Families and holidaymakers want a pocket film camera with a built-in flash that they can carry in a coat and use without knowing anything about exposure. It takes 110 cartridges and runs on one ordinary 1.5 V AA cell. The user judges only the distance and whether the picture needs sun or flash. Winding on must be one movement of the hand that holds the camera, frames must not overlap, and the camera must not fire in the pocket while its lens is covered. It hangs from a wrist strap. It is used in dry weather and may lie in a warm car.

We mould and assemble small plastic goods, and will make 200,000 a year. Our moulds can have two side slides at most. Assembly is by hand, with simple fixtures and no fitting by eye.

| Need | Target or limit |
|---|---|
| Size, with controls and strap eye | 190 x 65 x 38 mm |
| Mass, loaded | 250 g |
| Cartridge, ISO 13450 | gear of 20 teeth, 48 pitch, 20 degrees; 290 degrees a frame on an empty spool; perforation every 25.4 mm; 35 mN m to wind |
| Force holding the cartridge on its seat | 4.4 to 8.8 N |
| Winding movement | 25 mm and 20 N at most |
| Release | 2 to 5 N, within 3 mm |
| Exposure time | 1/100 s or shorter |
| Blur on the film, 1 m to the horizon | 0.05 mm at most |
| Flash energy | 5 J or more |
| Flash ready, fresh cell | within 20 s |
| Lens to flash, centres | 60 mm or more |
| Rough handling | 40 N on strap, 40 N on winding control, 30 N on release |
| Storage | up to 50 °C |

---

**What the hand, the film and the cell ask for**

1. **The film sets the winding work.** Each frame needs 290 degrees at the cartridge's gear against 35 mN m. The thumb must supply that and cock the shutter within 25 mm and 20 N, so stroke and force pull against each other. The hard cases are 40 N on a winding control that has reached its stop, 30 N on the release and 40 N on the strap.

**Fitting a cartridge, a cell and a flash into a pocket**

2. **A flat case, with the lens between the cartridge's chambers.** The finder goes at the strap end and the flash at the far end, 77 mm from the lens.

3. **The cell stands front to back.** Its tube is 18 mm wide. Laid lengthwise in the same row, the cell would add about 35 mm and take the camera from 168 to 203 mm, over the limit. Laid behind the flash, it would need a slightly longer case and a 50 mm hatch, and take the circuit board's place. Standing, it sets the case depth of 57 mm.

4. **Thickness is a stack.** The cartridge's gear points down, so the winding parts lie under it and the focus and light links above. Bottom plate, levers, gear, an 18.5 mm cartridge, links and top plate make 30 mm, or 32.8 mm over the controls.

5. **A plastic case.** A 1 mm zinc shell over about 31,600 mm² would weigh 209 g, too much with some 60 g of contents. ABS walls of about 1.5 mm do the work. The body is PC-ABS, which keeps its shape better in heat, because it carries both film gate and lens seat. The distance from gate to lens seat then depends on one moulding.

**One push, one frame**

6. **A thumb slide with a rack.** A wheel fixed to the cartridge's gear would need a radius under 4.9 mm to turn 290 degrees in 25 mm, too small to reach. A rack straight on that gear needs 26.8 mm. So the rack turns a 22-tooth pinion of 8.8 mm pitch radius, and a 48-tooth gear drives the cartridge's 20 teeth. A 21.5 mm stroke gives 21.5/8.8 x 48/20 = 336 degrees. The drive pawl can lose one tooth, 18 degrees, and play in rack, gears and pawl hub about 9, which leaves 309. If the gear also slips back to its holding pawl as the slide returns, up to 18 degrees more are lost, and the 291 left are 1 over the need, too little to rest on an estimated play. A 20.5 mm stroke would leave 275, and an empty spool could then need a second push. The extra 1 mm lies towards the strap, as rack and striker have no room to go further at the other end. The sear's catch lies 1 mm that way too, so that the last frames still cock the shutter.

7. **The perforation ends the frame.** A fixed angle would wind more film as the roll grows. Instead a steel feeler drops into the next hole and swings on with the film. That frees a metering slide, which locks into saw teeth of 0.4 mm pitch on the rack. The fired shutter draws both out again. One gap is open: the sear catches after 3.5 + 6 = 9.5 mm of stroke, at most 13 mm of film on an empty spool, and nothing in the model stops a release there. The metering slide must block the sear until it trips.

8. **Unlike plastics run together in the gear train.** Rack and advance gear are acetal, the pinion is glass-filled nylon and the drive pawl is nylon.

**Light on the film**

9. **One blade, struck open.** The winding stroke cocks a striker and a sear holds it. Released, the striker knocks the blade aside. A flyweight in the same blank slows the blade, and a spring shuts it. The 7.4 mm paddle laps the 4.6 mm aperture by 1.4 mm all round. It is clear of the aperture at 44 degrees, before the flash contact closes near 48.

10. **Three focus zones on ramps.** The 26 mm lens moves 0.35 mm either way from its 1.7 m setting. Halfway between zones the blur is 0.175 x 4.6/26 = 0.031 mm. An ordinary thread can't do this: 0.7 mm in 31 degrees is a lead of 8 mm. The cell therefore turns on three ramps, pressed against pips on the body.

11. **Two light settings.** At sun, a vane with a 2.3 mm hole slides before the lens and passes a quarter of the light. At flash it moves away and its link closes the battery switch.

12. **The lens cover locks the release.** Its arm slides under a lug on the button and rests on a shelf of the body, so a press in the pocket goes into the case.

**Flash from 1.5 V**

13. **120 µF charged to 305 V.** That stores 0.5 x 120 µF x 305² = 5.6 J. The board's cut-off is set within 15 V of that. Its low end, 290 V, still stores 0.5 x 120 µF x 290² = 5.05 J; set at 300 V, it could fall to 285 V and 4.9 J. Capacitors are bought at 120 µF to 20% over, as one 10% low would store only 4.5 J. Charging to the 330 V rating would give 6.5 J, with no margin for capacitor or tube.

**A door that presses but stays shut**

14. **Two leaf springs, two hooks.** Each spring is 0.2 mm strip with two arms. An arm gives about 1.1 N/mm x 1.5 mm = 1.6 N before the door's play and bow. The model draws the arms just touching the cartridge; their free shape, 1.5 mm further out, isn't in it yet. One sprung bolt hooks the door near both ends of its free edge, so the springs can't twist it open.

**Making**

- Case, covers, buttons and links: injection moulding, with about 0.6 degrees of draft and even walls. The body needs one slide, for the strap eye; the battery door needs two, for its hooks.
- Lens cell: moulded, then drilled and tapped.
- Windows and finder lenses: acrylic from polished tools, gated on an edge or near one end.
- Plates, levers, blade, contacts and flat springs: pressed from strip. Most are held by moulded studs, staked over, which saves screws.
- Coil springs: music wire. Window seal: die-cut foam.
- Flash board: etched, loaded and soldered.
- Bought: taking lens, flash tube, capacitor, AA cell, screws, washer, strap eye and strap.

**Assembly**

1. Build the shutter, front, door, bottom, top and battery door as separate groups, and grease the bottom's guides with a polyalphaolefin grease that its maker clears for ABS.
2. Set the lens cell on the body's pips, screw the lens to focus on a collimator and lock the thread with lacquer. Then add the cell spring.
3. Add shutter, capacitor and front. The two front screws go in from the cartridge chamber, out of sight.
4. Set the body on the door, then fit the bottom, which traps the hinge pins.
5. Slide in the board and solder the wires along its open top edge.
6. Add button and spring, lower the top and drive three screws from below.
7. Fit cell, battery door and strap.

**Check against the brief**

| Target | Verdict |
|---|---|
| Size | Met: 167.7 x 57.4 x 32.8 mm |
| Mass | Met by estimate, about 140 g; to be weighed |
| Winding angle | Not shown, and to be tested: about 309 degrees, but 336 - 18 - 9 - 18 = 291 if the gear slips back to its holding pawl. The play must be worked out from tolerances; a second holding pawl, half a tooth out of step, would win 9 degrees |
| No overlapping frames | Met after a full wind, 25.4 - 19.3 = 6.1 mm apart; missed after a part push, until the sear is blocked |
| Force on cartridge | To be tested; estimate 4.8 to 7.6 N with foam and tolerances |
| Winding movement | Met: 21.5 mm |
| Winding force | To be tested. Film 9.5 N and springs 6.4 N make 15.9 N; friction brings it to 18 to 20 N, and dry guides would take it over, so they are greased; if that isn't enough, the rack spring must be softer |
| Release | Travel met, 1.8 mm; force to be tested, about 3 N |
| Exposure | To be tested: the first opening should last 1/250 to 1/170 s, but a lively rebound could reopen the blade and miss the limit; its shut stop, a bare post, would then need a damping pad |
| Blur | Met by geometry, 0.031 mm between zones; to be tested with the lens |
| Flash energy | Met by calculation: 5.6 J at 305 V, and 5.05 J at the 290 V low end of the cut-off |
| Flash ready | To be tested; estimate 12 to 19 s for 5.6 J, but up to 25 s, a miss, for the largest capacitor at the cut-off's top end |
| Lens to flash | Met: 77 mm |
| 40 N on winding control | Met by calculation at the slot's end, 40/(1.6 x 1.5) = 17 MPa, at the three studs between thumb slide and rack, 40/3.4 = 12 MPa, and at the lock's ten teeth together, 8 MPa, where ABS yields near 40 MPa, or 23 in shear, and acetal near 65; the ribs behind the lock to be tested |
| 30 N on release | 30/1.4 mm² = 21 MPa at the stem's tip, about half the yield of ABS; the floor, the stop and the lens cover's lock to be tested |
| 40 N on strap | Eye's thread about 1.6 MPa in shear, of some 30 for PC-ABS; cord, ring and sleeve to be tested |
| 50 °C, light tightness | To be tested |

Besides the part push, the winding force, the winding angle and the blade's rebound, two weak spots remain. The flash cut-off, 290 to 320 V, keeps the energy and protects capacitor and tube, but a capacitor 20% over stores 0.5 x 144 µF x 320² = 7.4 J at the top end and could take 25 s to charge, over the limit. The board must therefore put 7.4/20 = 0.37 W into the capacitor, against 5.6/19 = 0.29 W at the estimate's slow end. And the chamber, 73.7 mm long, is drawn round a cartridge of 72.25 mm; that outline is my assumption, so real cartridges must be measured before the body's tool is cut.

design.py (build123d, millimetres) builds the pieces and their assembly, and ends with product, the parts list, where each made piece names the folder of its shop programs. Part 1 of 2:

FILE: design.py
"""Pocket camera for 110 cartridges, with built-in flash.

Pieces are drawn as the camera is held: X from the strap end, Y from the front to the back, Z up to the sliders."""
from functools import cache
from math import acos, asin, atan, cos, degrees, pi, radians, sin, tan

from build123d import *


# Case
LENGTH, DEPTH, HEIGHT, WALL, DRAFT = 162, 57, 30, 1.5, 0.6
RIM, STRIP, END, SWELL, CORNER, EDGE = 8, 49.4, 4.9, 0.45, 4, 3
MIDDLE, CEILING, PANEL = HEIGHT / 2, 28.2, 29.6
PANELS, PANEL_Y, BAND_SEAM = [(6.7, 108.5), (110, 155.3)], (8.8, 48.6), 113.5
CASE_SCREWS, POST_TOP, HEAD_SEAT = [(31.3, 34), (113.3, 41.5), (153, 30)], 12, 1.9
FRONT_SCREWS, FRONT_JOINT, FRONT_WALL, PLATE_GATE = [(37.8, 9.8), (106.3, 20)], 19, 1.4, 92
STUD, STUD_HOLE, STUD_HEAD, STUD_PITCH = 1.2, 1.3, (1.9, 0.45), 2.8  # heat-staked studs
# Back
DOOR, DECK, HINGE, DOOR_LIP, SWING, HINGE_PIN = (26, 115), (47.6, 49), (54, 3), 52, 3.6, 2.8
KNUCKLES, KNUCKLE_TOP = [(28, 40.6), (100.4, 113)], 6.45
DOOR_WINDOW, LATCH_RECESS, LATCH_CAP, LATCH_KEY, LATCH_TRAVEL = (53, 92), (29, 48.2), (32.2, 48), (34.7, 42), 1.7
PANE_Y, LATCH_FRONT, BOLT_X, BOLT_Y, LATCH_SPRING = 56, 51.4, (34, 43), (53.5, 54.7), (33.6, 53.3, 20.2)
HOOKS, BARB, BOLT_STUD, BOLT_TOP = [(30.3, 32.3), (112, 113.1)], 1.2, (108.2, 24.6), 27.9
HATCH, HATCH_TOP, HATCH_FLOOR = (116.7, 134.3), 25.2, (52.4, 53.6)
LAMP = (136, 142), (52, 58), (20.5, 31)
FINDER_X, FINDER, EYEPIECE, EYE_SCREW = 15, (13, 11), (11, 9), (0.2, 24, MIDDLE)
# Top
BUTTON, BUTTON_D, BUTTON_RING, BUTTON_TRAVEL, STEM = (21.5, 39.8), 14.2, 18.6, 1.8, 5.8
BUTTON_KEY, BUTTON_LUG, LOCK_ARM = (10.6, 3), 24.55, ((3.6, 7.2), 38.6, (22.15, 24.6))
BEZEL, BEZEL_FIELD = ((33, 93.5), (17.7, 31.8)), ((55.5, 71), (18.6, 30.9))
SLIDER, SLIDER_Y, RECESS, WINDOW, WINDOW_Y = (13.6, 4.6), 21.6, 29.2, (19, 5), 28.4
FOCUS_X, FOCUS_STEP, MODE_X, MODE_TRAVEL = 44.3, 2.7, 79.4, 6
LINK_Z, LINK_EDGE, MODE_NOTCH, FORK_Z = (26.8, 28), 17.6, 82, 26.1
FOCUS_LINK_END, MODE_LINK_END, WINDOW_GATE = 37, 96, 8
AXIS_X, AXIS_Z, FILM, GATE, FOCAL = 70, 17, 52, (19.3, 13.5), 26
SUPPLY, TAKE_UP, CARTRIDGE_Z, CARTRIDGE_BACK = (46, 40), (96.5, 42), (7.75, 26.25), 54
LENS_Y = FILM + 0.1 - FOCAL - 0.4  # the middle zone, 1.7 m; the emulsion lies 0.1 behind the gate
POCKET_FLOOR, TUNNEL_FLOOR, BASE_BACK, BARREL, BARREL_D, COLLAR = 29.7, 37.2, 22.5, 29.1, 15.2, (13.1, 15.1, 3.1)
LENS_THREAD, CELL_D, CELL_WEB, SKIRT, LEVER_R, LEVER_D = (9, 0.5), 11.4, (0.5, 1.6), (15.6, 17.6), 10, 1.8
LENS_STEP, RAMP_R, RAMP_HIGH, PIP = 0.35, 6.7, 0.65, 1.4
RAMP_SLOPE, CELL_TURN = LENS_STEP / FOCUS_STEP * LEVER_R / RAMP_R, degrees(asin(FOCUS_STEP / LEVER_R))
FINGER_X, FINGER_Z, FINGER_CLEAR = 80.7, (9.85, 10.65), 0.6  # the perforation lies 0.5 to 2 from the edge of the 16 mm film
APERTURE, SUN_STOP, LENS_WINDOW, COVER_TRAVEL = 4.6, 2.3, (59.3, 79.3), 18
COVER_X, COVER_Y, COVER_NOTCH, HOOD_Y, HOOD_STUDS = (40.5, 62), (1.5, 2.8), 60.3, 2.9, [(42.5, 6), (82.6, 23)]
GRIP_X, GRIP_ROOM, GRIP_HIGH, COVER_TAIL = (52.5, 57.5), 4, 8, (29.8, 12.4)
# Film advance
MODULE, RACK_MODULE, BACKLASH, SPOOL_TEETH, GEAR_TEETH, PINION_TEETH, MESH_ANGLE = 25.4 / 48, 0.8, 0.1, 20, 48, 22, 22.5
CENTRES, PINION_R = MODULE * (SPOOL_TEETH + GEAR_TEETH) / 2, RACK_MODULE * PINION_TEETH / 2
GEAR = (TAKE_UP[0] + CENTRES * sin(radians(MESH_ANGLE)), TAKE_UP[1] - CENTRES * cos(radians(MESH_ANGLE)))
RAIL, LAYER, PLATE_Z, SPRING_Z, AXLE, RATCHET = 2.7, (2.75, 4.3), 4.4, 3.05, 4, (10.2, 10.8)
GEAR_Z, HUB_TOP, AXLE_TOP, PAWL_T, PAWL_LENGTH, PAWL_LEAN = (4.5, 7.3), 6.1, 7.5, 1.5, 9, 35
STROKE, RACK_Y, RACK_WINDOW, RACK_LUG, THUMB_X, THUMB_KEY = 21.5, 13.1, (18, 53.5), 21, (6, 39), (7.5, 16.5)
METER_X, METER_Y, METER_TRAVEL, CAM_PIN, METER_SPRINGS = (81, 85), (9.35, 36.3), 1.95, (76, 16.9, 1.4), ((78.2, 90.5), (30.2, 38.2))
LOCK_Y, LOCK_PITCH, LOCK_TOOTH = 12.6, 0.4, 0.35
FEELER_POST, FEELER_Z, FEELER_T, FEELER_R, FEELER_DROP, FEELER_SWING = (83.55, 41), 3.8, 0.5, 0.5, 1.15, 10
TRIP, TRIP_STEP, TRIP_GAP, FEELER_EAR, FLAG_Y, TAB_X, TAB_Z = (83.4, 30.4), 0.3, 0.15, 35, (42, 45), (89.1, 91.9), 1.9
PLATE_SCREWS = [(20, 22), (58, 19.3), (66, 40)]
# Shutter
STRIKER_Y, STRIKER_END, STRIKER_TIP, STRIKER_WINDOW, COCKED, LOST_MOTION, NOSE, NOSE_SWING = 25.9, 34, 75.4, (37, 69), 6, 3.5, (65, 19.8, 5.8), -5
SEAR, SEAR_SWING = (29, 28.1), (-3.4, 1.5)
PIVOT, PADDLE, BLADE_OPEN, BLADE_EAR, LAND, BASE_FACE, BASE_X = (AXIS_X, 9), 3.7, 50, (-2.7, 1.3), 20.6, 21.4, (54.8, 85.4)
BLADE_TAIL, FLYWEIGHT_R, FLYWEIGHT_ANGLES = 4, (11, 16), (20, 65)
SHUTTER_POSTS, BLADE_ANCHOR, SHUTTER_SCREWS = [(65.1, 17), (77.3, 9.1), PIVOT], (57.3, 8.3), [(57.3, 22), (83.3, 10.5)]
# Flash
BATTERY_X, CAPACITOR, FLASH, FLASH_HIGH, TUBE_Y, REFLECTOR_FEET = 125.5, (94, 16.5), (138, 156), 11, 8.25, 2.5
BOARD, BOARD_AT = (38, 26.2, 1.2), (136.6, 15, 1.6)
TERMINALS = {"CAP-": (2.5, 23), "CAP+": (6, 23), "SYNC1": (9, 23), "SYNC2": (12, 23), "BAT-": (15, 23), "SW2": (18, 23), "SW1": (21, 23), "BAT+": (24, 23),
             "TUBE-": (2.5, 18.6), "TUBE+": (6, 18.6), "TRIG": (2.5, 6.4)}
# Strip pieces
LEAF_T, LEAF_R, LEAF_LENGTH, LEAF_ROOT, LEAF_FOOT, LEAF_LOW, LEAF_HIGH = 0.15, 0.4, 13.5, 5.4, 4.2, 0.8, 2.6
LEAF_HOLES, TAG_HOLE = [(1.3, 2.5), (1.3 + STUD_PITCH, 2.5)], (0.8, 1.65)
DETENT_T, DETENT_R, DETENT_ARM, DETENT_FOOT, DETENT_HOLES = 0.4, 0.8, 14, (11.6, 3), [(-15.8, -3.65), (-23.8, -3.65)]
NOTCH, NOTCH_FLANK, DETENT_PRELOAD = 0.7, 35, 0.25
DETENT_IN = NOTCH - DETENT_R * (1 / cos(radians(NOTCH_FLANK)) - 1) + DETENT_PRELOAD
SPRING_T, SPRING_R, SPRING_WIDE = 0.25, 1, 3.2
BATTERY_PATH, BATTERY_HOLES = [(-3.5, 0), (6.3, 0), (19.5, 1.5)], [(1.4, 0), (1.4 + STUD_PITCH, 0)]
CONTACT_PATH, CONTACT_ARM, CONTACT_PAD, CONTACT_HOLES = [(-6.5, 0), (-1.5, 0), (10.9, 1.5)], (4.3, 7.5), (3.5, -7, 3.1, -3), [(1.4, -5.2), (-4.7, 5.9)]
PRESSURE_T, PRESSURE_PATH, PRESSURE_HOLES = 0.2, [(-13, 1.3), (-3.5, 0), (3.5, 0), (13, 1.3)], [(-STUD_PITCH / 2, 0), (STUD_PITCH / 2, 0)]
REFLECTOR_T, REFLECTOR_R, REFLECTOR_HOLES, REFLECTOR_LEAD, TRIGGER_LEAD = 0.3, 0.4, [(-8.7, 0), (8.7, 0)], (0, 0), 4
REFLECTOR_PATH = [(-11, 0), (-5.7, 0), (-1.6, 7.35), (1.6, 7.35), (5.7, 0), (11, 0)]
VANE_T, VANE_R, VANE_Y, VANE_WIDE, VANE_RELIEF = 0.3, 0.3, 18.8, 6, 1.2
BLADE_T, BLADE_ROOM, COVER_T, PLATE_T, SEAR_T, FOAM_T = 0.4, 0.65, 0.4, 0.6, 1.5, 1.5
# Coil springs: outside, wire, active coils, free length, fitted length
COILS = {"Rack spring": (2.7, 0.28, 43, 53, 35.5), "Striker spring": (2.6, 0.25, 38, 45, 32), "Button spring": (4.5, 0.4, 16, 29, 22.2),
         "Small spring": (2.6, 0.2, 22, 14.7, 8), "Blade spring": (1.6, 0.15, 20, 6.2, 10.2), "Latch spring": (2.6, 0.3, 6, 8, 6), "Cell spring": (12.9, 0.55, 1.5, 6.4, 3.7)}
# Strap
RING_R, RING_WIRE, CORD, SLEEVE = 4.3, 0.9, 3, 10

ADD, CUT, KEEP = Mode.ADD, Mode.SUBTRACT, Mode.INTERSECT
AXES = {"X": Vector(1, 0, 0), "Y": Vector(0, 1, 0), "Z": Vector(0, 0, 1)}


def about(middle, size):
    return middle - size / 2, middle + size / 2


def facing(origin, way):
    """The plane at origin that looks along way, such as "-Y"."""
    return Plane(origin, AXES["YZX"["XYZ".index(way[-1])]], AXES[way[-1]] * (-1 if way[0] == "-" else 1))


def pad(x, y, z, way="Z", mode=ADD, r=0, draft=DRAFT):
    """A block between limits. With a signed way it narrows that way by the draft."""
    k, limits = "XYZ".index(way[-1]), (x, y, z)
    start, size = [sum(s) / 2 for s in limits], [b - a for a, b in limits]
    start[k] = limits[k][way[0] == "-"]
    with BuildSketch(facing(start, way)) as outline:
        RectangleRounded(size[k - 2], size[k - 1], r) if r else Rectangle(size[k - 2], size[k - 1])
    return extrude(outline.sketch, size[k], taper=draft if way[0] in "+-" else 0, mode=mode)


def post(at, way, d, length, mode=ADD, draft=0):
    """A round boss, or a hole."""
    with BuildSketch(facing(at, way)) as outline:
        Circle(d / 2)
    return extrude(outline.sketch, length, taper=draft, mode=mode)


def prism(points, z, mode=ADD, r=0):
    """An outline in plan between two heights."""
    with BuildSketch(Plane.XY.offset(z[0])) as outline:
        Polygon(*points, align=None)
        if r:
            fillet(outline.vertices(), r)
    return extrude(outline.sketch, z[1] - z[0], dir=(0, 0, 1), mode=mode)


def studs(place, spots, grip, staked, d=STUD, head=STUD_HEAD):
    """Studs through a piece of thickness grip that lies on place; moulded straight, then staked to a head."""
    for spot in spots:
        with Locations(place * Pos(*spot)):
            Cylinder(d / 2, grip + (0 if staked else head[1] * (head[0] / d) ** 2), align=(Align.CENTER, Align.CENTER, Align.MIN))
            if staked:
                with Locations((0, 0, grip + head[1] / 2)):
                    Cylinder(head[0] / 2, head[1])


def stud_holes(spots, place=Location()):
    with Locations(*[place * Pos(*spot) for spot in spots]):
        Cylinder(STUD_HOLE / 2, 4, mode=CUT)


def notches(place, spots):
    """V notches for a detent, in an edge that lies along X of place."""
    half = NOTCH / tan(radians(NOTCH_FLANK))
    with BuildSketch(Plane(place)) as vees:
        with Locations(*[(x, 0) for x in spots]):
            Polygon((-half, 0), (half, 0), (0, NOTCH), align=None)
    extrude(vees.sketch, 2, both=True, mode=CUT)


def detent_seat(place, high):
    with Locations(place * Pos(-DETENT_ARM - DETENT_FOOT[0] / 2, DETENT_HOLES[0][1], high / 2)):
        Box(DETENT_FOOT[0] - 0.4, DETENT_FOOT[1] - 0.2, abs(high))


def strip(path, t, r, y):
    """Bent strip whose first face follows path in XZ, between two values of Y."""
    with BuildSketch(Plane.XZ.offset(-y[0])) as section:
        with BuildLine():
            FilletPolyline(*[(u, v + t / 2) for u, v in path], radius=r + t / 2)
        trace(line_width=t)
    extrude(section.sketch, y[1] - y[0], dir=(0, 1, 0))


def gear(teeth, z, module=MODULE):
    """Involute teeth of 20 degrees, one of them on +X."""
    r, pressure = module * teeth / 2, radians(20)
    def flank(radius, side):
        a = acos(min(1, r * cos(pressure) / radius))
        half = (pi * module - BACKLASH * 2) / 4 / r + tan(pressure) - pressure - tan(a) + a
        return radius * cos(half), side * radius * sin(half)
    left, right = ([flank(r + k * module, side) for k in (-1.35, 0, 1)] for side in (1, -1))
    with BuildSketch() as tooth:
        with BuildLine():
            ThreePointArc(*right)
            Line(right[2], left[2])
            ThreePointArc(*left[::-1])
            Line(left[0], right[0])
        make_face()
    with BuildSketch(Plane.XY.offset(z[0])) as wheel:
        Circle(r - 1.25 * module)
        with PolarLocations(0, teeth):
            add(tooth.sketch)
    extrude(wheel.sketch, z[1] - z[0])


def frame(origin, x, z):
    return Location(Plane(origin, x, z))


# Where the staked strip pieces lie; contacts get their wires before they are staked, and the leaves' gaps are bent on test
UP, DOWN, FORWARD, BACK, RIGHT, LEFT = (0, 0, 1), (0, 0, -1), (0, -1, 0), (0, 1, 0), (1, 0, 0), (-1, 0, 0)
SYNC_LEAVES = [frame((79.3, BASE_FACE, 25.7), DOWN, FORWARD), frame((79.95, BASE_FACE, 19.8), DOWN, FORWARD)]
SWITCH_LEAVES = [frame((111.5, 16.6, CEILING), LEFT, DOWN), frame((85.35, 15.1, CEILING), (cos(radians(5)), sin(radians(5)), 0), DOWN)]
HOLDING_PAWL = Pos(*GEAR, 3.4) * Rot(Z=33.5) * Pos(MODULE * GEAR_TEETH / 2 - 0.1, 0) * Rot(Z=120) * Pos(-LEAF_LENGTH, 0)
TOP_DETENTS = [Pos(x, LINK_EDGE + DETENT_IN, 27.7) for x in (FOCUS_X, MODE_NOTCH)]
COVER_DETENT = frame((COVER_NOTCH, 1.95, AXIS_Z - 8 + DETENT_IN), LEFT, BACK)
BATTERY_SPRING, BODY_CONTACT = frame((106.5, 3.3, MIDDLE), RIGHT, BACK), frame((117.2, HATCH_FLOOR[1], 5.3), RIGHT, BACK)
PRESSURE_SPRINGS = [frame((AXIS_X, DEPTH - WALL, AXIS_Z + side * 7.5), RIGHT, FORWARD) for side in (-1, 1)]
DOOR_CONTACT = frame((BATTERY_X, 55.6, MIDDLE), DOWN, FORWARD)
REFLECTOR = frame((sum(FLASH) / 2, REFLECTOR_FEET, MIDDLE), UP, BACK)
SLIDER_STUDS, LATCH_STUDS, THUMB_STUDS = [(-2.8, 0), (2.8, 0)], [(35.6, 25.5), (41, 25.5)], [(sum(THUMB_KEY) / 2 + k * STUD_PITCH, RACK_Y) for k in (-1, 0, 1)]


def front_view(y):
    """X and Z as seen from the front, on the plane at y."""
    return frame((0, y, 0), RIGHT, FORWARD)


@cache
def hull(inset):
    """The case's rounded outside behind the front cover, or a surface that far inside it."""
    with BuildPart() as p:
        pad((inset, LENGTH - inset), (RIM, DEPTH - inset), (inset - SWELL, HEIGHT + SWELL - inset), "+Y", r=CORNER - inset)
        fillet(p.faces().sort_by(Axis.Y)[-1].edges(), EDGE - inset)
    return p.part


def skin(outer, inner, *zone):
    """What lies between two such surfaces (or inside one) within a zone."""
    with BuildPart() as p:
        add(hull(outer))
        if inner:
            add(hull(inner), mode=CUT)
        pad(*zone, mode=KEEP)
    return p.part


@cache
def chamber():
    """The room for the cartridge round the light tunnel, and the tunnel's inside."""
    with BuildPart() as p:
        pad((35.1, 108.8), (POCKET_FLOOR, FILM + 1), about(AXIS_Z, 19.5), "-Y")
        pad(about(AXIS_X, 22.7), (28, TUNNEL_FLOOR), (0, HEIGHT), "+Y", CUT)
        pad(about(AXIS_X, 22.3), (TUNNEL_FLOOR, FILM), about(AXIS_Z, 16.4), "+Y", CUT)
        pad((80.5, 84.5), (29, 46.5), about(AXIS_Z, 1.4), "+Y", CUT)  # datum T
        pad((FINGER_X - 0.3, FINGER_X + 1), (FLAG_Y[0] - 1, FILM), (8, 12.2), "-Y")  # room for the feeler
        pad(about(AXIS_X, GATE[0]), (TUNNEL_FLOOR, FILM), about(AXIS_Z, GATE[1]), "-Y")
        post((AXIS_X, TUNNEL_FLOOR, AXIS_Z), "-Y", CELL_D + 1.6, 5, draft=degrees(atan(0.15)))
    return p.part


# Openings that the body's mould shares
PLATE_OPENING = (END, LENGTH - END), (RIM, STRIP), (-3, HEIGHT + 3), "+Y"
DOOR_OPENING = DOOR, (DECK[1], DEPTH), (-3, HEIGHT + 3), "-Y"
GEAR_ROOM, GEAR_NOTCH = ((79.8, 112), (28, DECK[0]), (4, 7.7), "+Y"), ((80.3, 104), DECK, (0, 7.5))
HATCH_OPENINGS = [(HATCH, (HATCH_FLOOR[1], DEPTH), (-3, HATCH_TOP), "-Y"), (HATCH, (DECK[1], DEPTH), (-3, 2.2), "-Y")]
BATTERY_BORE = (BATTERY_X, HATCH_FLOOR[1], MIDDLE), "-Y", 15.8, HATCH_FLOOR[1] - RIM
EYE_HOLE = (-1, *EYE_SCREW[1:]), "X", 1.6, 5.5

def make_body(staked=True):
    with BuildPart() as p:
        add(hull(0))
        add(hull(WALL), mode=CUT)
        pad(*PLATE_OPENING, CUT)
        pad((LENGTH - 1, LENGTH + 0.5), (RIM, 15.5), about(MIDDLE, 20), "+Y")
        for x in (DOOR[0] - 1.4, DOOR[1] - 0.2):  # cheeks and deck round the film door
            pad((x + 0.1, x + 1.5), (DECK[0], STRIP), (WALL, CEILING))
            add(skin(1, None, (x, x + 1.6), (STRIP, DEPTH), (-1, HEIGHT + 1), "-Y"))
        pad(*DOOR_OPENING, CUT)
        pad((DOOR[0] - 1, DOOR[1] + 1), DECK, (WALL, CEILING))
        for x in (KNUCKLES[0][0] + 0.3, KNUCKLES[1][1] - 8.3):  # lugs over the hinge pins
            pad((x, x + 8), (DECK[1], HINGE[0] + 2), (4.5, 5.7), "+Y")
        for left, right in HOOKS:  # the latch bolt's catches
            pad((left - LATCH_TRAVEL - 0.1, right + 0.2), DECK, (22.4, CEILING), mode=CUT)
        for x in (9, 150):  # seats for the plates
            for z in ((1, 3.2), (CEILING - 1.7, HEIGHT - 1)):
                pad(about(x, 1.5), (STRIP, DEPTH - WALL), z, "-Y")
                pad(about(x, 1.3), (DECK[0], STRIP), (max(z[0] + 0.1, WALL), min(z[1] - 0.1, CEILING)))
        # Cartridge chamber, light tunnel and lens barrel
        pad((33.8, 110.2), (POCKET_FLOOR - 1.2, DECK[0]), about(AXIS_Z, 21.9), "-Y")
        pad(about(AXIS_X, 20.2), (28, TUNNEL_FLOOR - 1.2), (0, HEIGHT), "+Y", CUT)
        pad(about(AXIS_X, 23), (DECK[0], FILM), about(AXIS_Z, 17))
        post((AXIS_X, TUNNEL_FLOOR - 1.2, AXIS_Z), "-Y", BARREL_D, TUNNEL_FLOOR - 1.2 - BARREL, draft=DRAFT)
        add(chamber(), mode=CUT)
        post((AXIS_X, BARREL, AXIS_Z), "Y", CELL_D + 0.2, 5, CUT, DRAFT)
        pip = LENS_Y + CELL_WEB[1] + RAMP_HIGH + PIP / 2 * (1 + RAMP_SLOPE ** 2) ** 0.5
        for turn in (0, 120, 240):  # the lens cell's ramps ride on these pips
            spot = Vector(AXIS_X, pip, AXIS_Z) + Vector(0, 0, RAMP_R).rotate(Axis.Y, turn)
            post(spot, "Y", PIP, BARREL - pip)
            with Locations(facing(spot, "Y")):
                Sphere(PIP / 2)
        pad(*GEAR_ROOM, CUT)
        pad(*GEAR_NOTCH, mode=CUT)
        for x, z in SHUTTER_SCREWS:
            post((x, POCKET_FLOOR - 1.2, z), "-Y", 3.9, POCKET_FLOOR - 1.2 - BASE_BACK, draft=DRAFT)
            post((x, BASE_BACK, z), "Y", 1.4, 6, CUT, DRAFT)
            post((x, POCKET_FLOOR - 1.2, 2 * AXIS_Z - z), "-Y", 2, POCKET_FLOOR - 1.2 - BASE_BACK, draft=DRAFT)
        for x, z in FRONT_SCREWS:
            post((x, POCKET_FLOOR - 1.2, z), "-Y", 4.8, POCKET_FLOOR - 1.2 - FRONT_JOINT, draft=DRAFT)
            post((x, FRONT_JOINT, z), "Y", 2.65, POCKET_FLOOR - FRONT_JOINT, CUT, DRAFT)
        post((CAPACITOR[0], POCKET_FLOOR - 1.2, CAPACITOR[1]), "-Y", 17.2, 6, draft=2)
        post((CAPACITOR[0], POCKET_FLOOR - 7.2, CAPACITOR[1]), "Y", 14.7, 6, CUT, DRAFT)
        # Eyepiece recess
        pad(about(FINDER_X, 16), (RIM, DEPTH - WALL), about(MIDDLE, 14), "-Y")
        pad(about(FINDER_X, FINDER[0]), (RIM, 52), about(MIDDLE, FINDER[1]), "+Y", CUT)
        pad(about(FINDER_X, 16), (55.2, DEPTH), about(MIDDLE, 14), "-Y", CUT, draft=53)
        pad(about(FINDER_X, EYEPIECE[0] + 0.1), (53.4, 55.2), about(MIDDLE, EYEPIECE[1] + 0.1), mode=CUT)
        pad(about(FINDER_X, 2.6), (53.4, DEPTH), about(MIDDLE + EYEPIECE[1] / 2, 1.2), mode=CUT)  # room for its gate mark
        pad(about(FINDER_X, EYEPIECE[0] - 2), (52, 53.4), about(MIDDLE, EYEPIECE[1] - 2), mode=CUT)
        pad(about(BUTTON[0] - BUTTON_D / 2, 1.8), (LOCK_ARM[1] + 1, DEPTH - WALL), (MIDDLE + 6, 25.5), "-Y")  # stops the button opposite its stem
        pad((5.8, DOOR[0] - 1.2), (LOCK_ARM[1] - 5, DEPTH - WALL), (MIDDLE + 5.8, 22.6), "-Y")  # bears the lens cover's arm
        # Tube for the AA cell (IEC R6) and the recess for its door, the inside
        pad((DOOR[1] + 1, HATCH[1] + 1.3), (HATCH_FLOOR[0], DEPTH - WALL), (1.2, HATCH_TOP), "-Y")
        post((BATTERY_X, HATCH_FLOOR[0], MIDDLE), "-Y", 18.1, HATCH_FLOOR[0] - RIM, draft=DRAFT)
        pad((DOOR[1] + 1, 119), (DECK[0], HATCH_FLOOR[0]), about(MIDDLE, 11), "-Y")
        for opening in HATCH_OPENINGS:
            pad(*opening, CUT)
        post(*BATTERY_BORE, CUT, DRAFT)
        post((BATTERY_X, HATCH_FLOOR[0], 4.7), "Y", 1.8, 1.2, CUT)
        with BuildSketch(Plane.YZ.offset(BATTERY_X + CONTACT_ARM[0])):  # the door contact clicks over this ridge
            Polygon((HATCH_FLOOR[1], 2.2), (HATCH_FLOOR[1] + 0.55, 2.85), (HATCH_FLOOR[1], 3.65), align=None)
        extrude(amount=SPRING_WIDE, dir=RIGHT)
        studs(BODY_CONTACT, BATTERY_HOLES, SPRING_T, staked)
        pad(*LAMP, "-Y", CUT)
        pad(about(sum(LAMP[0]) / 2, 2.6), (DEPTH - WALL, DEPTH - 0.95), about(LAMP[2][0], 1), "Y", CUT)  # room for its window's gate mark
        end = BOARD_AT[1] + BOARD[0]
        for z in (5, 19):  # forks that keep the board upright
            pad(about(BOARD_AT[0] + BOARD[2] / 2, 3.7), (end - 1.5, DEPTH - WALL), about(z, 1.2), "-Y")
            pad(about(BOARD_AT[0] + BOARD[2] / 2, BOARD[2] + 0.2), (end - 1.5, end + 0.1), about(z, 1.4), mode=CUT)
        for x in (END + 0.45, LENGTH - END - 0.45):  # the seams of the ends run on round the back
            add(skin(-1, 0.35, about(x, 0.6), (STRIP - 0.1, DEPTH + 1), (-2, HEIGHT + 2), "-Y"), mode=CUT)
        pad((1, 4.2), (EYE_SCREW[1] - 2.5, DEPTH - WALL), about(MIDDLE, 4.6), "-Y")
        post(*EYE_HOLE, CUT)
    return p.part


def plate_outline(z):
    prism([(END + 0.15, RIM + 0.1), (LENGTH - END - 0.15, RIM + 0.1), (LENGTH - END - 0.6, STRIP - 0.1), (END + 0.6, STRIP - 0.1)], z)


def board_guide(y, z):
    pad(about(BOARD_AT[0] + BOARD[2] / 2, 3.7), y, z)


def make_top_plate(staked=True):
    with BuildPart() as p:
        plate_outline((CEILING, HEIGHT))
        for x in PANELS:
            pad(x, PANEL_Y, (PANEL, HEIGHT), mode=CUT, r=0.6)
        pad(*BEZEL, (PANEL, HEIGHT), r=1)
        pad(*BEZEL_FIELD, (PANEL, HEIGHT), mode=CUT)
        post((*BUTTON, PANEL), "Z", BUTTON_RING, 0.9, draft=20)
        post((*BUTTON, PANEL + 0.9), "-Z", BUTTON_RING - 1.6, 1, CUT, 50)
        post((*BUTTON, CEILING), "Z", BUTTON_D + 0.3, 2, CUT)
        for x, travel, ticks in ((FOCUS_X, 2 * FOCUS_STEP, (-1, 0, 1)), (MODE_X + MODE_TRAVEL / 2, MODE_TRAVEL, (-1, 1))):
            pad(about(x, SLIDER[0] + travel), about(SLIDER_Y, SLIDER[1] + 0.2), (RECESS, HEIGHT), mode=CUT, r=0.5)
            pad(about(x, 8.4 + travel), about(SLIDER_Y, 2.2), (CEILING, RECESS), mode=CUT)
            pad(about(x, WINDOW[0] + 0.1), about(WINDOW_Y, WINDOW[1] + 0.1), (RECESS, HEIGHT), mode=CUT)
            pad(about(x, travel + 1.6), (26.4, 28.2), (CEILING, RECESS), mode=CUT)
            post((x + WINDOW_GATE, WINDOW_Y, CEILING), "Z", 1.8, RECESS - CEILING, CUT)  # room for the window's gate mark
            for k in ticks:
                pad(about(x + k * travel / 2, 0.6), (28.8, 30.4), (RECESS - 0.2, RECESS), mode=CUT)
        pad((MODE_X + SLIDER[0] / 2, MODE_X + SLIDER[0] / 2 + MODE_TRAVEL), about(SLIDER_Y, SLIDER[1] + 0.2), (CEILING, RECESS), mode=CUT, r=0.5)
        # Underside
        pad((58, 69), (23.2, 24.4), (27, CEILING))
        for x, y in CASE_SCREWS:
            post((x, y, CEILING), "-Z", 4.8, CEILING - POST_TOP, draft=DRAFT)
            post((x, y, POST_TOP), "Z", 1.85, CEILING - POST_TOP, CUT, DRAFT)
        board_guide((BOARD_AT[1] - 1.3, 46), (26.7, CEILING))
        pad(about(BOARD_AT[0] + BOARD[2] / 2, BOARD[2] + 0.15), (BOARD_AT[1] - 0.1, 46), (26.7, CEILING - 0.1), mode=CUT)
        pad(about(BOARD_AT[0] + BOARD[2] / 2, BOARD[2] + 1.15), (BOARD_AT[1] - 0.6, 47), (26.7, 27.2), "+Z", CUT, draft=45)
        for side in (-1, 1):  # the button's key runs between these
            pad((BUTTON[0] - 11, BUTTON[0] - 8.4), about(BUTTON[1] + side * (BUTTON_KEY[1] / 2 + 0.7), 1.2), (25, CEILING), "-Z", draft=2)
        for place in TOP_DETENTS:
            detent_seat(place, 0.5)
            studs(place * Rot(X=180), [(x, -y) for x, y in DETENT_HOLES], DETENT_T, staked)
        for place in SWITCH_LEAVES:
            studs(place, LEAF_HOLES, LEAF_T, staked)
    return p.part


def make_bottom_plate(staked=True):
    rail, rib = (WALL, RAIL), (WALL, PLATE_Z)
    with BuildPart() as p:
        plate_outline((0, WALL))
        pad((DOOR[0] + 0.3, DOOR[1] - 0.3), (STRIP - 0.1, DOOR_LIP), (0, WALL))
        post((DOOR[0], *HINGE), "X", 2 * SWING + 0.5, DOOR[1] - DOOR[0], CUT)
        for left, right in KNUCKLES:  # cradles for the hinge pins, whose backs stop the door
            x = left + 0.2, right - 0.2
            pad(x, (50, DEPTH), (0, 4.4), "+Z")
            pad(x, about(HINGE[0], HINGE_PIN + 0.2), (HINGE[1], 5), mode=CUT)
            post((left, *HINGE), "X", HINGE_PIN + 0.2, right - left, CUT)
        pad((THUMB_KEY[0], THUMB_KEY[1] + STROKE), about(RACK_Y, 1.8), (0, WALL), mode=CUT)
        left, right = METER_X[0] - 0.1, METER_X[1] + 0.05
        for y, x in ((RACK_Y, (22, left)), (STRIKER_Y, (STRIKER_END, 78))):  # rails beside the long springs
            for side in (-1, 1):
                pad(x, about(y + side * 2.1, 1.2), rail)
        for x, y in (((right, 127), (13.8, 15)), ((86.6, 93), (27.4, 28.8)), ((22, 26), (39.5, 40.7)), ((46.5, 58), (10, 11)), ((52.6, 58), (15.5, 16.5))):
            pad(x, y, rail)
        pad((RACK_WINDOW[1], RACK_WINDOW[1] + 3), about(RACK_Y, 2.8), rib)  # spring abutments
        pad((STRIKER_WINDOW[1], STRIKER_WINDOW[1] + 3), about(STRIKER_Y, 2.8), rib)
        pad((14.5, 16), (33.5, 38.7), rib)
        (meter_spring, feeler_spring), (seat, _) = METER_SPRINGS
        pad((53, meter_spring + 1.3), (28.7, seat), rib)
        for x, y in (((16, 22.5), (33.5, 34.7)), ((16, 22.5), (37.5, 38.7)), ((26.96, 29.5), (33, 35)), ((55, 62), (21, 23.1)),  # guides and stops
                     (about(meter_spring - 2, 1.2), (seat, 37)), ((right, 87.6), (9.6, 12.4)), ((99, 127), (11.2, 12.5)),
                     ((46.5, 58), (9.3, 10.3)), ((52.6, 58), (15.9, 17.7)), ((86.7, 88), (44, 46.5))):
            pad(x, y, rib)
        pad(about(feeler_spring, 5.2), (28.7, 36.4), (WALL, 4.2))
        pad(about(feeler_spring, 2.8), (seat, 36.4), rib, mode=CUT)
        for x, y in (((meter_spring + 1.4, left), (28.7, 34.7)), ((right + 0.05, 86.6), (28.7, 36.4)), ((87.5, 90), (40.8, 42))):  # the feeler lies on these
            pad(x, y, (WALL, FEELER_Z - 0.05))
        post((*FEELER_POST, WALL), "Z", 3.6, FEELER_Z - 0.05 - WALL)
        post((*FEELER_POST, WALL), "Z", 1.6, PLATE_Z - WALL)
        post((*SEAR, WALL), "Z", 4.4, RAIL - WALL)
        post((*SEAR, RAIL), "Z", 2.4, PLATE_Z - RAIL)
        post((*GEAR, WALL), "Z", 6.5, RAIL - WALL)
        post((*GEAR, RAIL), "Z", AXLE, AXLE_TOP - RAIL, draft=DRAFT)
        post((*GEAR, AXLE_TOP), "-Z", 1.4, 6.4, CUT, DRAFT)
        for x, y in PLATE_SCREWS:
            post((x, y, WALL), "Z", 3.8, PLATE_Z - WALL)
            post((x, y, PLATE_Z), "-Z", 1.12, 3.5, CUT, DRAFT)
        for x, y in CASE_SCREWS:
            post((x, y, WALL), "Z", 7, RAIL - WALL)
            post((x, y, RAIL), "Z", 6, 0.9, draft=40)
            post((x, y, RAIL), "Z", 4.7, POST_TOP - RAIL, draft=DRAFT)
            post((x, y, POST_TOP), "-Z", 2.65, POST_TOP, CUT, DRAFT)
            post((x, y, 0), "Z", 4.6, HEAD_SEAT, CUT)
        board_guide((22, 46), (WALL, 3))
        pad(about(BOARD_AT[0] + BOARD[2] / 2, BOARD[2] + 0.15), (22, 46), (BOARD_AT[2], 3), mode=CUT)
        with BuildSketch(Plane(HOLDING_PAWL * Pos(LEAF_ROOT / 2, 2.3, -2))):
            Rectangle(LEAF_ROOT, 2.6)
        extrude(amount=2, taper=DRAFT)
        studs(HOLDING_PAWL, LEAF_HOLES, LEAF_T, staked)
    return p.part


@cache
def bevel(inset):
    """The front cover's outside, or a surface that far inside it."""
    with BuildPart() as p:
        pad((inset, LENGTH + 0.5 - inset), (inset, RIM), (inset - SWELL, HEIGHT + SWELL - inset), "-Y", r=CORNER - inset, draft=10)
        fillet(p.faces().sort_by(Axis.Y)[0].edges(), 1.2 - inset)
    return p.part


def make_front_cover(staked=True):
    with BuildPart() as seam:
        pad(about(BAND_SEAM, 0.6), (0, RIM), (-2, HEIGHT + 2), "+Y")
        add(bevel(0.3), mode=CUT)
    with BuildPart() as p:
        add(bevel(0))
        add(seam.part, mode=CUT)
        pad((1.6, LENGTH - 1.6), (RIM, RIM + 1.2), (WALL, CEILING), "Y", r=2.4)
        pad((2.6, LENGTH - 2.6), (FRONT_WALL, RIM + 1.2), (2.5, CEILING - 1), "-Y", CUT, 1.4)
        # Gate land, windows and all inside
        pad(about(LENGTH / 2, 5), (RIM - 1, RIM), (-SWELL, 1), "Y")
        for z in ((0, WALL), (CEILING, CEILING + 1.3)):  # room for the plates' gate marks
            pad(about(PLATE_GATE, 4.5), (RIM - 0.5, RIM), z, "Y", CUT)
        for x, z in ((about(FINDER_X, FINDER[0]), about(MIDDLE, FINDER[1])), (FLASH, about(MIDDLE, FLASH_HIGH)),
                     (LENS_WINDOW, about(AXIS_Z, 14)), ((GRIP_X[0] - GRIP_ROOM, AXIS_X), about(AXIS_Z, GRIP_HIGH))):
            pad(x, (0, FRONT_WALL), z, "Y", CUT, 0.8)
        shut = COVER_X[1] + COVER_TRAVEL
        for x, z in (((COVER_X[0], shut + 1), (25.1, 27.4)), ((COVER_X[0], COVER_NOTCH - 1.8), (7.8, 8.9)), ((COVER_NOTCH + 1.8, shut), (7.8, 8.9)),  # the lens cover's track and stops
                     ((COVER_X[0] - 1.3, COVER_X[0]), (7.8, 11)), ((shut, shut + 1.2), (7.8, 12))):
            pad(x, (FRONT_WALL, HOOD_Y), z)
        for x, z in HOOD_STUDS:
            post((x, FRONT_WALL, z), "Y", 2.9, HOOD_Y - FRONT_WALL, draft=2)
        studs(frame((0, HOOD_Y, 0), RIGHT, BACK), [(x, -z) for x, z in HOOD_STUDS], 1.1, staked)
        for x, z in FRONT_SCREWS:
            post((x, FRONT_WALL, z), "Y", 4.8, FRONT_JOINT - FRONT_WALL, draft=DRAFT)
            post((x, FRONT_JOINT, z), "-Y", 1.85, FRONT_JOINT - 2, CUT, DRAFT)
        for x in (FLASH[0] - 1.5, FLASH[1] + 0.1):  # forks for the xenon tube
            pad((x, x + 1.4), (FRONT_WALL, TUBE_Y + 1.6), about(MIDDLE, 12), "+Y")
            pad((x, x + 1.4), (TUBE_Y, TUBE_Y + 2), about(MIDDLE, 3.25), mode=CUT)
            post((x, TUBE_Y, MIDDLE), "X", 3.25, 1.4, CUT)
        for side in (-1, 1):
            pad(about(sum(FLASH) / 2, 8), (FRONT_WALL, REFLECTOR_FEET), about(MIDDLE + side * 8.7, 3))
        studs(REFLECTOR, REFLECTOR_HOLES, REFLECTOR_T, staked)
        pad((106.5, 112.1), (FRONT_WALL, 3.3), about(MIDDLE, 2.8), "+Y")
        for side in (-1, 1):  # these stop the cell before its spring takes a set
            pad(about(BATTERY_X, 5), (FRONT_WALL, 4.4), about(MIDDLE + side * 5, 1.2), "+Y")
        studs(BATTERY_SPRING, BATTERY_HOLES, SPRING_T, staked)
        pad((100, 112), (FRONT_WALL, RIM + 1), (23.5, 24.7), "+Y")  # this shelf keeps the wires from the mode link
        detent_seat(COVER_DETENT, -0.6)
        studs(COVER_DETENT, DETENT_HOLES, DETENT_T, staked)
    return p.part

def make_lens_cover():
    """Shut, its arm lies under the release button's lug."""
    x, tip, z = LOCK_ARM
    with BuildPart() as p:
        pad(COVER_X, COVER_Y, about(AXIS_Z, 16))
        pad((COVER_TAIL[0], COVER_X[0]), COVER_Y, (COVER_TAIL[1], z[1]))
        pad((x[0], COVER_TAIL[0]), COVER_Y, z)
        pad(x, (COVER_Y[1], tip), z, "+Y")
        for k in range(3):  # grip, level with the front
            pad((GRIP_X[0] + 2 * k, GRIP_X[0] + 2 * k + 1), (0.1, COVER_Y[0]), about(AXIS_Z, GRIP_HIGH - 0.6))
        notches(front_view(COVER_Y[0]) * Pos(0, AXIS_Z - 8), (COVER_NOTCH, COVER_NOTCH - COVER_TRAVEL))
    return p.part


def make_lens_hood():
    with BuildPart() as p:
        pad((COVER_X[0], 84.8), (HOOD_Y, 4), (3.8, 27), "Y", r=1)
        pad(about(AXIS_X, 20.6), (4, 17.5), about(AXIS_Z, 16.6), "+Y", r=5.5, draft=14)
        pad(about(AXIS_X, 18.8), (HOOD_Y, 17.5), about(AXIS_Z, 14.8), "+Y", CUT, 4.6, 14)
        pad((74, 86), (HOOD_Y, 4), (0, 7.6), mode=CUT)  # clears the detent's studs
        stud_holes(HOOD_STUDS[1:], front_view(3.5))
        pad(about(HOOD_STUDS[0][0], STUD_HOLE + 0.6), (HOOD_Y, 4), about(HOOD_STUDS[0][1], STUD_HOLE + 0.1), "Y", CUT, 0.6)  # the far stud has a slot
    return p.part


def make_film_door(staked=True):
    with BuildPart() as room:
        add(hull(WALL))
        pad((DOOR[0] + 1.6, DOOR[1] - 1.6), (STRIP, DEPTH), (-1, HEIGHT + 1), "+Y", KEEP)
    with BuildPart() as p:
        add(hull(0))
        pad((DOOR[0] + 0.2, DOOR[1] - 0.2), (STRIP + 0.1, DEPTH), (-1, HEIGHT + 1), "+Y", KEEP)
        add(room.part, mode=CUT)
        pad(DOOR, (STRIP, DOOR_LIP), (-1, KNUCKLE_TOP), mode=CUT)
        for left, right in KNUCKLES:  # each hinge pin spans two webs
            pad((left - 1.6, right + 1.6), (DOOR_LIP, DEPTH - WALL + 0.2), (1.2, 4.8))
            pad((left, right), (STRIP, DEPTH), (-1, KNUCKLE_TOP), mode=CUT)
            post((left, *HINGE), "X", HINGE_PIN, right - left)
        pad((BOLT_STUD[0] - 6, BOLT_STUD[0] + 1.5), (BOLT_Y[1], DEPTH - WALL), about(BOLT_STUD[1], 3))  # the bolt's far end slides on this stud
        studs(front_view(BOLT_Y[1]), [BOLT_STUD], BOLT_Y[1] - BOLT_Y[0] + 0.15, staked, 2, (3.4, 0.7))
        add(skin(1, 2.2, (DOOR[0] + 1, LATCH_RECESS[1] + 1.3), (STRIP + 0.1, DEPTH), (22.7, HEIGHT), "-Y"))
        add(skin(-1, 1, LATCH_RECESS, (LATCH_FRONT - 0.2, DEPTH + 1), (23.8, HEIGHT + 1), "-Y"), mode=CUT)
        pad((LATCH_KEY[0] - LATCH_TRAVEL, LATCH_KEY[1]), (54, DEPTH), about(25.5, 1.9), mode=CUT)
        pad((DOOR_WINDOW[0] - 1.5, DOOR_WINDOW[1] + 1.5), (55, DEPTH - WALL), about(AXIS_Z, 11))
        pad(DOOR_WINDOW, (56.6, DEPTH), about(AXIS_Z, 10), "-Y", CUT, 2, 45)
        pad((DOOR_WINDOW[0] + 1, DOOR_WINDOW[1] - 1), (PANE_Y, DEPTH), about(AXIS_Z, 8), "Y", CUT, 1)
        pad((DOOR_WINDOW[0] + 2.5, DOOR_WINDOW[1] - 2.5), (55, DEPTH), about(AXIS_Z, 5), "Y", CUT, 0.5)
        for place in PRESSURE_SPRINGS:
            studs(place, PRESSURE_HOLES, PRESSURE_T, staked)
    return p.part


def make_door_window():
    with BuildPart() as p:
        pad((DOOR_WINDOW[0] + 1.05, DOOR_WINDOW[1] - 1.05), (PANE_Y, DEPTH), about(AXIS_Z, 7.9), "Y", r=1)
    return p.part


def make_window_foam():
    with BuildPart() as p:
        with BuildSketch():
            RectangleRounded(DOOR_WINDOW[1] - DOOR_WINDOW[0] + 1.2, 11.2, 1)
            RectangleRounded(DOOR_WINDOW[1] - DOOR_WINDOW[0] - 5, 5, 0.5, mode=CUT)
        extrude(amount=FOAM_T)
    return p.part


def make_door_latch(staked=True):
    with BuildPart() as p:
        add(skin(-0.4, 0.9, LATCH_CAP, (LATCH_FRONT, DEPTH + 1), (24.1, HEIGHT + 1), "+Y"))
        for k in range(11):
            add(skin(-1, -0.1, about(sum(LATCH_CAP) / 2 + (k - 5) * 1.3, 0.65), (51, DEPTH + 1), (23, HEIGHT + 2), "-Y"), mode=CUT)
        pad(LATCH_KEY, (BOLT_Y[1], 56.3), about(25.5, 1.7))
        studs(front_view(BOLT_Y[1]), LATCH_STUDS, BOLT_Y[1] - BOLT_Y[0], staked)
    return p.part


def make_latch_bolt():
    """It runs along the door's free edge, and has a hook at each end."""
    near, far = HOOKS
    with BuildPart() as p:
        pad(BOLT_X, BOLT_Y, (22, 27.3))
        pad((near[0], 34.4), (51.8, BOLT_Y[1]), (25.4, 27.3))
        pad((BOLT_X[1] - 0.5, 52), (52.3, BOLT_Y[1]), (26.45, 27.3))
        pad((52, far[1]), (52.3, BOLT_Y[1]), (26.45, BOLT_TOP))
        pad((BOLT_STUD[0] - 4.5, far[1]), BOLT_Y, (21.8, 27.3))
        pad((BOLT_STUD[0] - 1.1, BOLT_STUD[0] + 1.3 + LATCH_TRAVEL), BOLT_Y, about(BOLT_STUD[1], 2.2), "Y", CUT, 1)
        for left, right in HOOKS:
            pad((left, right), (45, BOLT_Y[1]), (22.8, 26.5), "-Y")
            prism([(right - 0.3, BOLT_Y[1]), (right, BOLT_Y[1]), (right, DECK[0] - 0.05), (right + BARB, DECK[0] - 0.05), (right + BARB, 47.1), (right - 0.3, 45)], (23, 25.3))
        pad((BOLT_X[0], 37), BOLT_Y, (18.6, 22))  # leg for the spring
        pad((LATCH_SPRING[0], 35), (51.8, BOLT_Y[1]), (18.6, 21.8))
        post(LATCH_SPRING, "-X", 1.8, 1.5)
        stud_holes(LATCH_STUDS, front_view(54.1))
    return p.part


def make_battery_door(staked=True):
    x = (HATCH[0] + 0.2, HATCH[1] - 0.2)
    with BuildPart() as p:
        add(skin(0, 1.4, x, (STRIP + 0.1, DEPTH), (-1, HATCH_TOP - 0.1), "+Y"))
        for side in (-1, 1):  # tongues above and hooks below
            pad(about(BATTERY_X + side * 6.3, 4), (54.35, 55.45), (23, HATCH_TOP + 1.7))
            pad(about(BATTERY_X + side * 6.3, 4), (55.45, 55.6), (23, HATCH_TOP - 0.2))
            pad(about(BATTERY_X + side * 6.9, 2.8), (51.1, HATCH_FLOOR[0] - 0.05), (1, 4.2))
        for k in range(-3, 4):  # round thumb grip
            pad(about(BATTERY_X, 2 * (6.2 ** 2 - (k * 1.7) ** 2) ** 0.5), (DEPTH - 0.35, DEPTH), about(MIDDLE + k * 1.7, 1), "Y", CUT, 0.4)
        studs(DOOR_CONTACT, CONTACT_HOLES, SPRING_T, staked)
    return p.part


def make_door_contact():
    """A pad for the cell's plus pole, and a spring arm to the body contact."""
    with BuildPart() as p:
        strip(CONTACT_PATH, SPRING_T, SPRING_R, CONTACT_ARM)
        pad((CONTACT_PATH[0][0], CONTACT_PAD[0]), (CONTACT_PAD[1], CONTACT_ARM[0]), (0, SPRING_T))
        pad((CONTACT_PAD[3], CONTACT_PAD[0]), (CONTACT_PAD[2], CONTACT_ARM[0]), (0, SPRING_T), mode=CUT)
        stud_holes(CONTACT_HOLES)
    return p.part


def make_body_contact():
    with BuildPart() as p:
        pad((0, 16.5), about(0, SPRING_WIDE), (0, SPRING_T), r=0.5)
        stud_holes(BATTERY_HOLES)
    return p.part


def make_lamp_window():
    (x0, x1), y, (z0, z1) = LAMP
    return skin(-0.2, WALL, (x0 + 0.03, x1 - 0.03), y, (z0 + 0.15, z1), "-Y")


def make_release_button():
    """Origin on its axis, at the face of the flange that the top plate stops."""
    with BuildPart() as p:
        post((0, 0, 0), "Z", BUTTON_D, 2.3)
        fillet(p.edges().sort_by(Axis.Z)[-1], 0.4)
        post((0, 0, 0), "-Z", BUTTON_D + 2, 1)
        post((0, 0, -1), "Z", BUTTON_D - 2.6, 2, CUT)
        pad((-BUTTON_KEY[0], -BUTTON_D / 2), about(0, BUTTON_KEY[1]), (-1, 0), r=0.8)  # key, lug, stem and wedge
        with BuildSketch(Plane.XZ.offset(BUTTON[1] - LOCK_ARM[1] + 0.2)):
            low = BUTTON_LUG - CEILING
            Polygon((-1.2, 1), (-1.2, low + 0.6), (-0.2, low), (2.6, low), (2.6, 1), align=None)
        extrude(amount=1, dir=FORWARD)
        post((STEM, 0, -1), "Z", 4.6, 1)
        post((STEM - 1, 0, 0), "Z", 4, 1)
        tip = WALL + BUTTON_TRAVEL - CEILING
        post((STEM, 0, -1), "-Z", 3.4, -1 - tip, draft=DRAFT)
        with BuildSketch(Plane.XZ):
            Polygon((STEM + 0.67, tip), (STEM - 1.83, tip + 4), (STEM - 1.83, tip), align=None)
        extrude(amount=2, both=True, mode=CUT)
    return p.part


def make_slider(staked=True):
    """Origin on the floor of its recess."""
    with BuildPart() as p:
        with BuildSketch(Plane.XZ):
            with BuildLine():
                Polyline((-SLIDER[0] / 2, 1.2), (-SLIDER[0] / 2, 0), (SLIDER[0] / 2, 0), (SLIDER[0] / 2, 1.2))
                ThreePointArc((SLIDER[0] / 2, 1.2), (0, 2.1), (-SLIDER[0] / 2, 1.2))
            make_face()
            with Locations(*[(k * 1.2, 2.15 - (k * 1.2) ** 2 / 52) for k in range(-3, 4)]):
                Circle(0.35, mode=CUT)
        extrude(amount=SLIDER[1], both=True)
        pad(about(0, SLIDER[0]), about(0, SLIDER[1]), (0, 3), mode=KEEP, r=1)
        pad(about(0, 8.2), about(0, 2), (LINK_Z[1] - RECESS, 0))
        studs(Pos(0, 0, LINK_Z[1] - RECESS) * Rot(X=180), SLIDER_STUDS, LINK_Z[1] - LINK_Z[0] + VANE_T, staked)
    return p.part


def make_symbol_window():
    with BuildPart() as p:
        pad(about(0, WINDOW[0]), about(0, WINDOW[1]), (0, 1.15))
        chamfer(p.edges().group_by(Axis.Z)[-1].sort_by(Axis.Y)[0], 0.5)
    return p.part


def link_details(x, stops):
    """A link's pointer, stud holes and detent notches."""
    pad(about(x, 1.1), (26.5, 28), (LINK_Z[1], RECESS - 0.1))
    stud_holes(SLIDER_STUDS, Pos(x, SLIDER_Y, LINK_Z[0]))
    notches(Pos(0, LINK_EDGE, LINK_Z[0]), stops)


def make_focus_link():
    """Its fork, flared below, comes down over the lens cell's lever."""
    half = LEVER_D / 2 + 0.1
    with BuildPart() as p:
        prism([(FOCUS_LINK_END, LINK_EDGE), (52, LINK_EDGE), (54, 24.5), (AXIS_X + 2.6, 24.5), (AXIS_X + 2.6, 28), (FOCUS_LINK_END, 28)], LINK_Z)
        pad(about(AXIS_X, 5.2), (24.5, 28), (FORK_Z, LINK_Z[0]))
        with BuildSketch(Plane(front_view(28) * Pos(AXIS_X, FORK_Z))):
            Polygon((-half - 0.5, 0), (half + 0.5, 0), (half, 0.4), (half, 2), (-half, 2), (-half, 0.4), align=None)
        extrude(amount=2.45, mode=CUT)
        pad(about(FOCUS_X, 9), about(SLIDER_Y, 3.4), (LINK_Z[0] - VANE_T, LINK_Z[0]))
        link_details(FOCUS_X, [FOCUS_X + k * FOCUS_STEP for k in (-1, 0, 1)])
    return p.part


def make_mode_link():
    with BuildPart() as p:
        prism([(73.5, LINK_EDGE), (MODE_LINK_END, LINK_EDGE), (MODE_LINK_END, 24.4), (82, 24.4), (81, 28), (77.5, 28), (77.5, 24.2), (73.5, 24.2)], LINK_Z)
        prism([(91, 16.1), (93.5, 16.1), (MODE_LINK_END, LINK_EDGE), (MODE_LINK_END, 18.3), (91, 18.3)], (25.9, LINK_Z[1]))  # switch cam
        link_details(MODE_X, (MODE_NOTCH, MODE_NOTCH - MODE_TRAVEL))
    return p.part


def make_aperture_plate():
    """Origin on the lens axis; the foot lies under the mode link."""
    top, reach = LINK_Z[0] - AXIS_Z, SLIDER_Y - VANE_Y
    with BuildPart() as p:
        with BuildSketch(Plane.YZ.offset(-VANE_WIDE / 2)):
            with BuildLine():
                FilletPolyline((VANE_T / 2, -VANE_WIDE / 2), (VANE_T / 2, top - VANE_T / 2), (VANE_RELIEF, top - VANE_T / 2), radius=VANE_R + VANE_T / 2)
            trace(line_width=VANE_T)
        extrude(amount=VANE_WIDE, dir=RIGHT)
        pad((-VANE_WIDE / 2, MODE_X - AXIS_X + 5), (VANE_RELIEF, reach + 1.6), (top - VANE_T, top))
        post((0, -1, 0), "Y", SUN_STOP, 2, CUT)
        stud_holes(SLIDER_STUDS, Pos(MODE_X - AXIS_X, reach, top))
    return p.part


def make_detent_spring():
    """Origin at the tip of its nose."""
    r, end, edge = DETENT_R, -DETENT_ARM - DETENT_FOOT[0], DETENT_HOLES[0][1] + DETENT_FOOT[1] / 2
    with BuildPart() as p:
        with BuildSketch():
            Polygon((r, edge - 0.7), (r, -r), (-r, -r), (-r, edge), (end, edge), (end, edge - DETENT_FOOT[1]), (-DETENT_ARM, edge - DETENT_FOOT[1]), (-DETENT_ARM, edge - 0.7), align=None)
            with Locations((0, -r)):
                Circle(r)
        extrude(amount=DETENT_T)
        stud_holes(DETENT_HOLES)
    return p.part


def make_leaf():
    """Contact leaf, also the holding pawl: a foot on two studs, a blade on edge, and a solder tag that stands up behind."""
    with BuildPart() as p:
        with BuildSketch(Plane.YZ):
            with BuildLine():
                FilletPolyline((LEAF_FOOT - LEAF_T / 2, LEAF_HIGH), (LEAF_FOOT - LEAF_T / 2, LEAF_T / 2), (LEAF_T / 2, LEAF_T / 2), (LEAF_T / 2, LEAF_HIGH), radius=LEAF_R + LEAF_T / 2)
            trace(line_width=LEAF_T)
        extrude(amount=LEAF_ROOT, dir=RIGHT)
        pad((LEAF_ROOT, LEAF_LENGTH), (0, LEAF_T), (LEAF_LOW, LEAF_HIGH))
        stud_holes(LEAF_HOLES)
        post((LEAF_ROOT / 2, LEAF_FOOT, TAG_HOLE[1]), "-Y", TAG_HOLE[0], 1, CUT)
    return p.part


def make_battery_spring():
    with BuildPart() as p:
        strip(BATTERY_PATH, SPRING_T, SPRING_R, about(0, SPRING_WIDE))
        stud_holes(BATTERY_HOLES)
    return p.part


def make_pressure_spring():
    with BuildPart() as p:
        strip(PRESSURE_PATH, PRESSURE_T, SPRING_R, about(0, SPRING_WIDE))
        stud_holes(PRESSURE_HOLES)
    return p.part


def make_reflector():
    with BuildPart() as p:
        strip(REFLECTOR_PATH, REFLECTOR_T, REFLECTOR_R, about(0, FLASH[1] - FLASH[0]))
        stud_holes(REFLECTOR_HOLES)
        stud_holes([REFLECTOR_LEAD], Pos(0, 0, REFLECTOR_PATH[2][1]))
    return p.part


def make_eyepiece():
    """Plano-convex, 94 mm: the finder shows its image at -1 dioptre."""
    with BuildPart() as p:
        with Locations((0, 2 - 46, 0)):
            Sphere(46)
        pad(about(0, EYEPIECE[0]), (0, 3), about(0, EYEPIECE[1]), mode=KEEP)
    return p.part
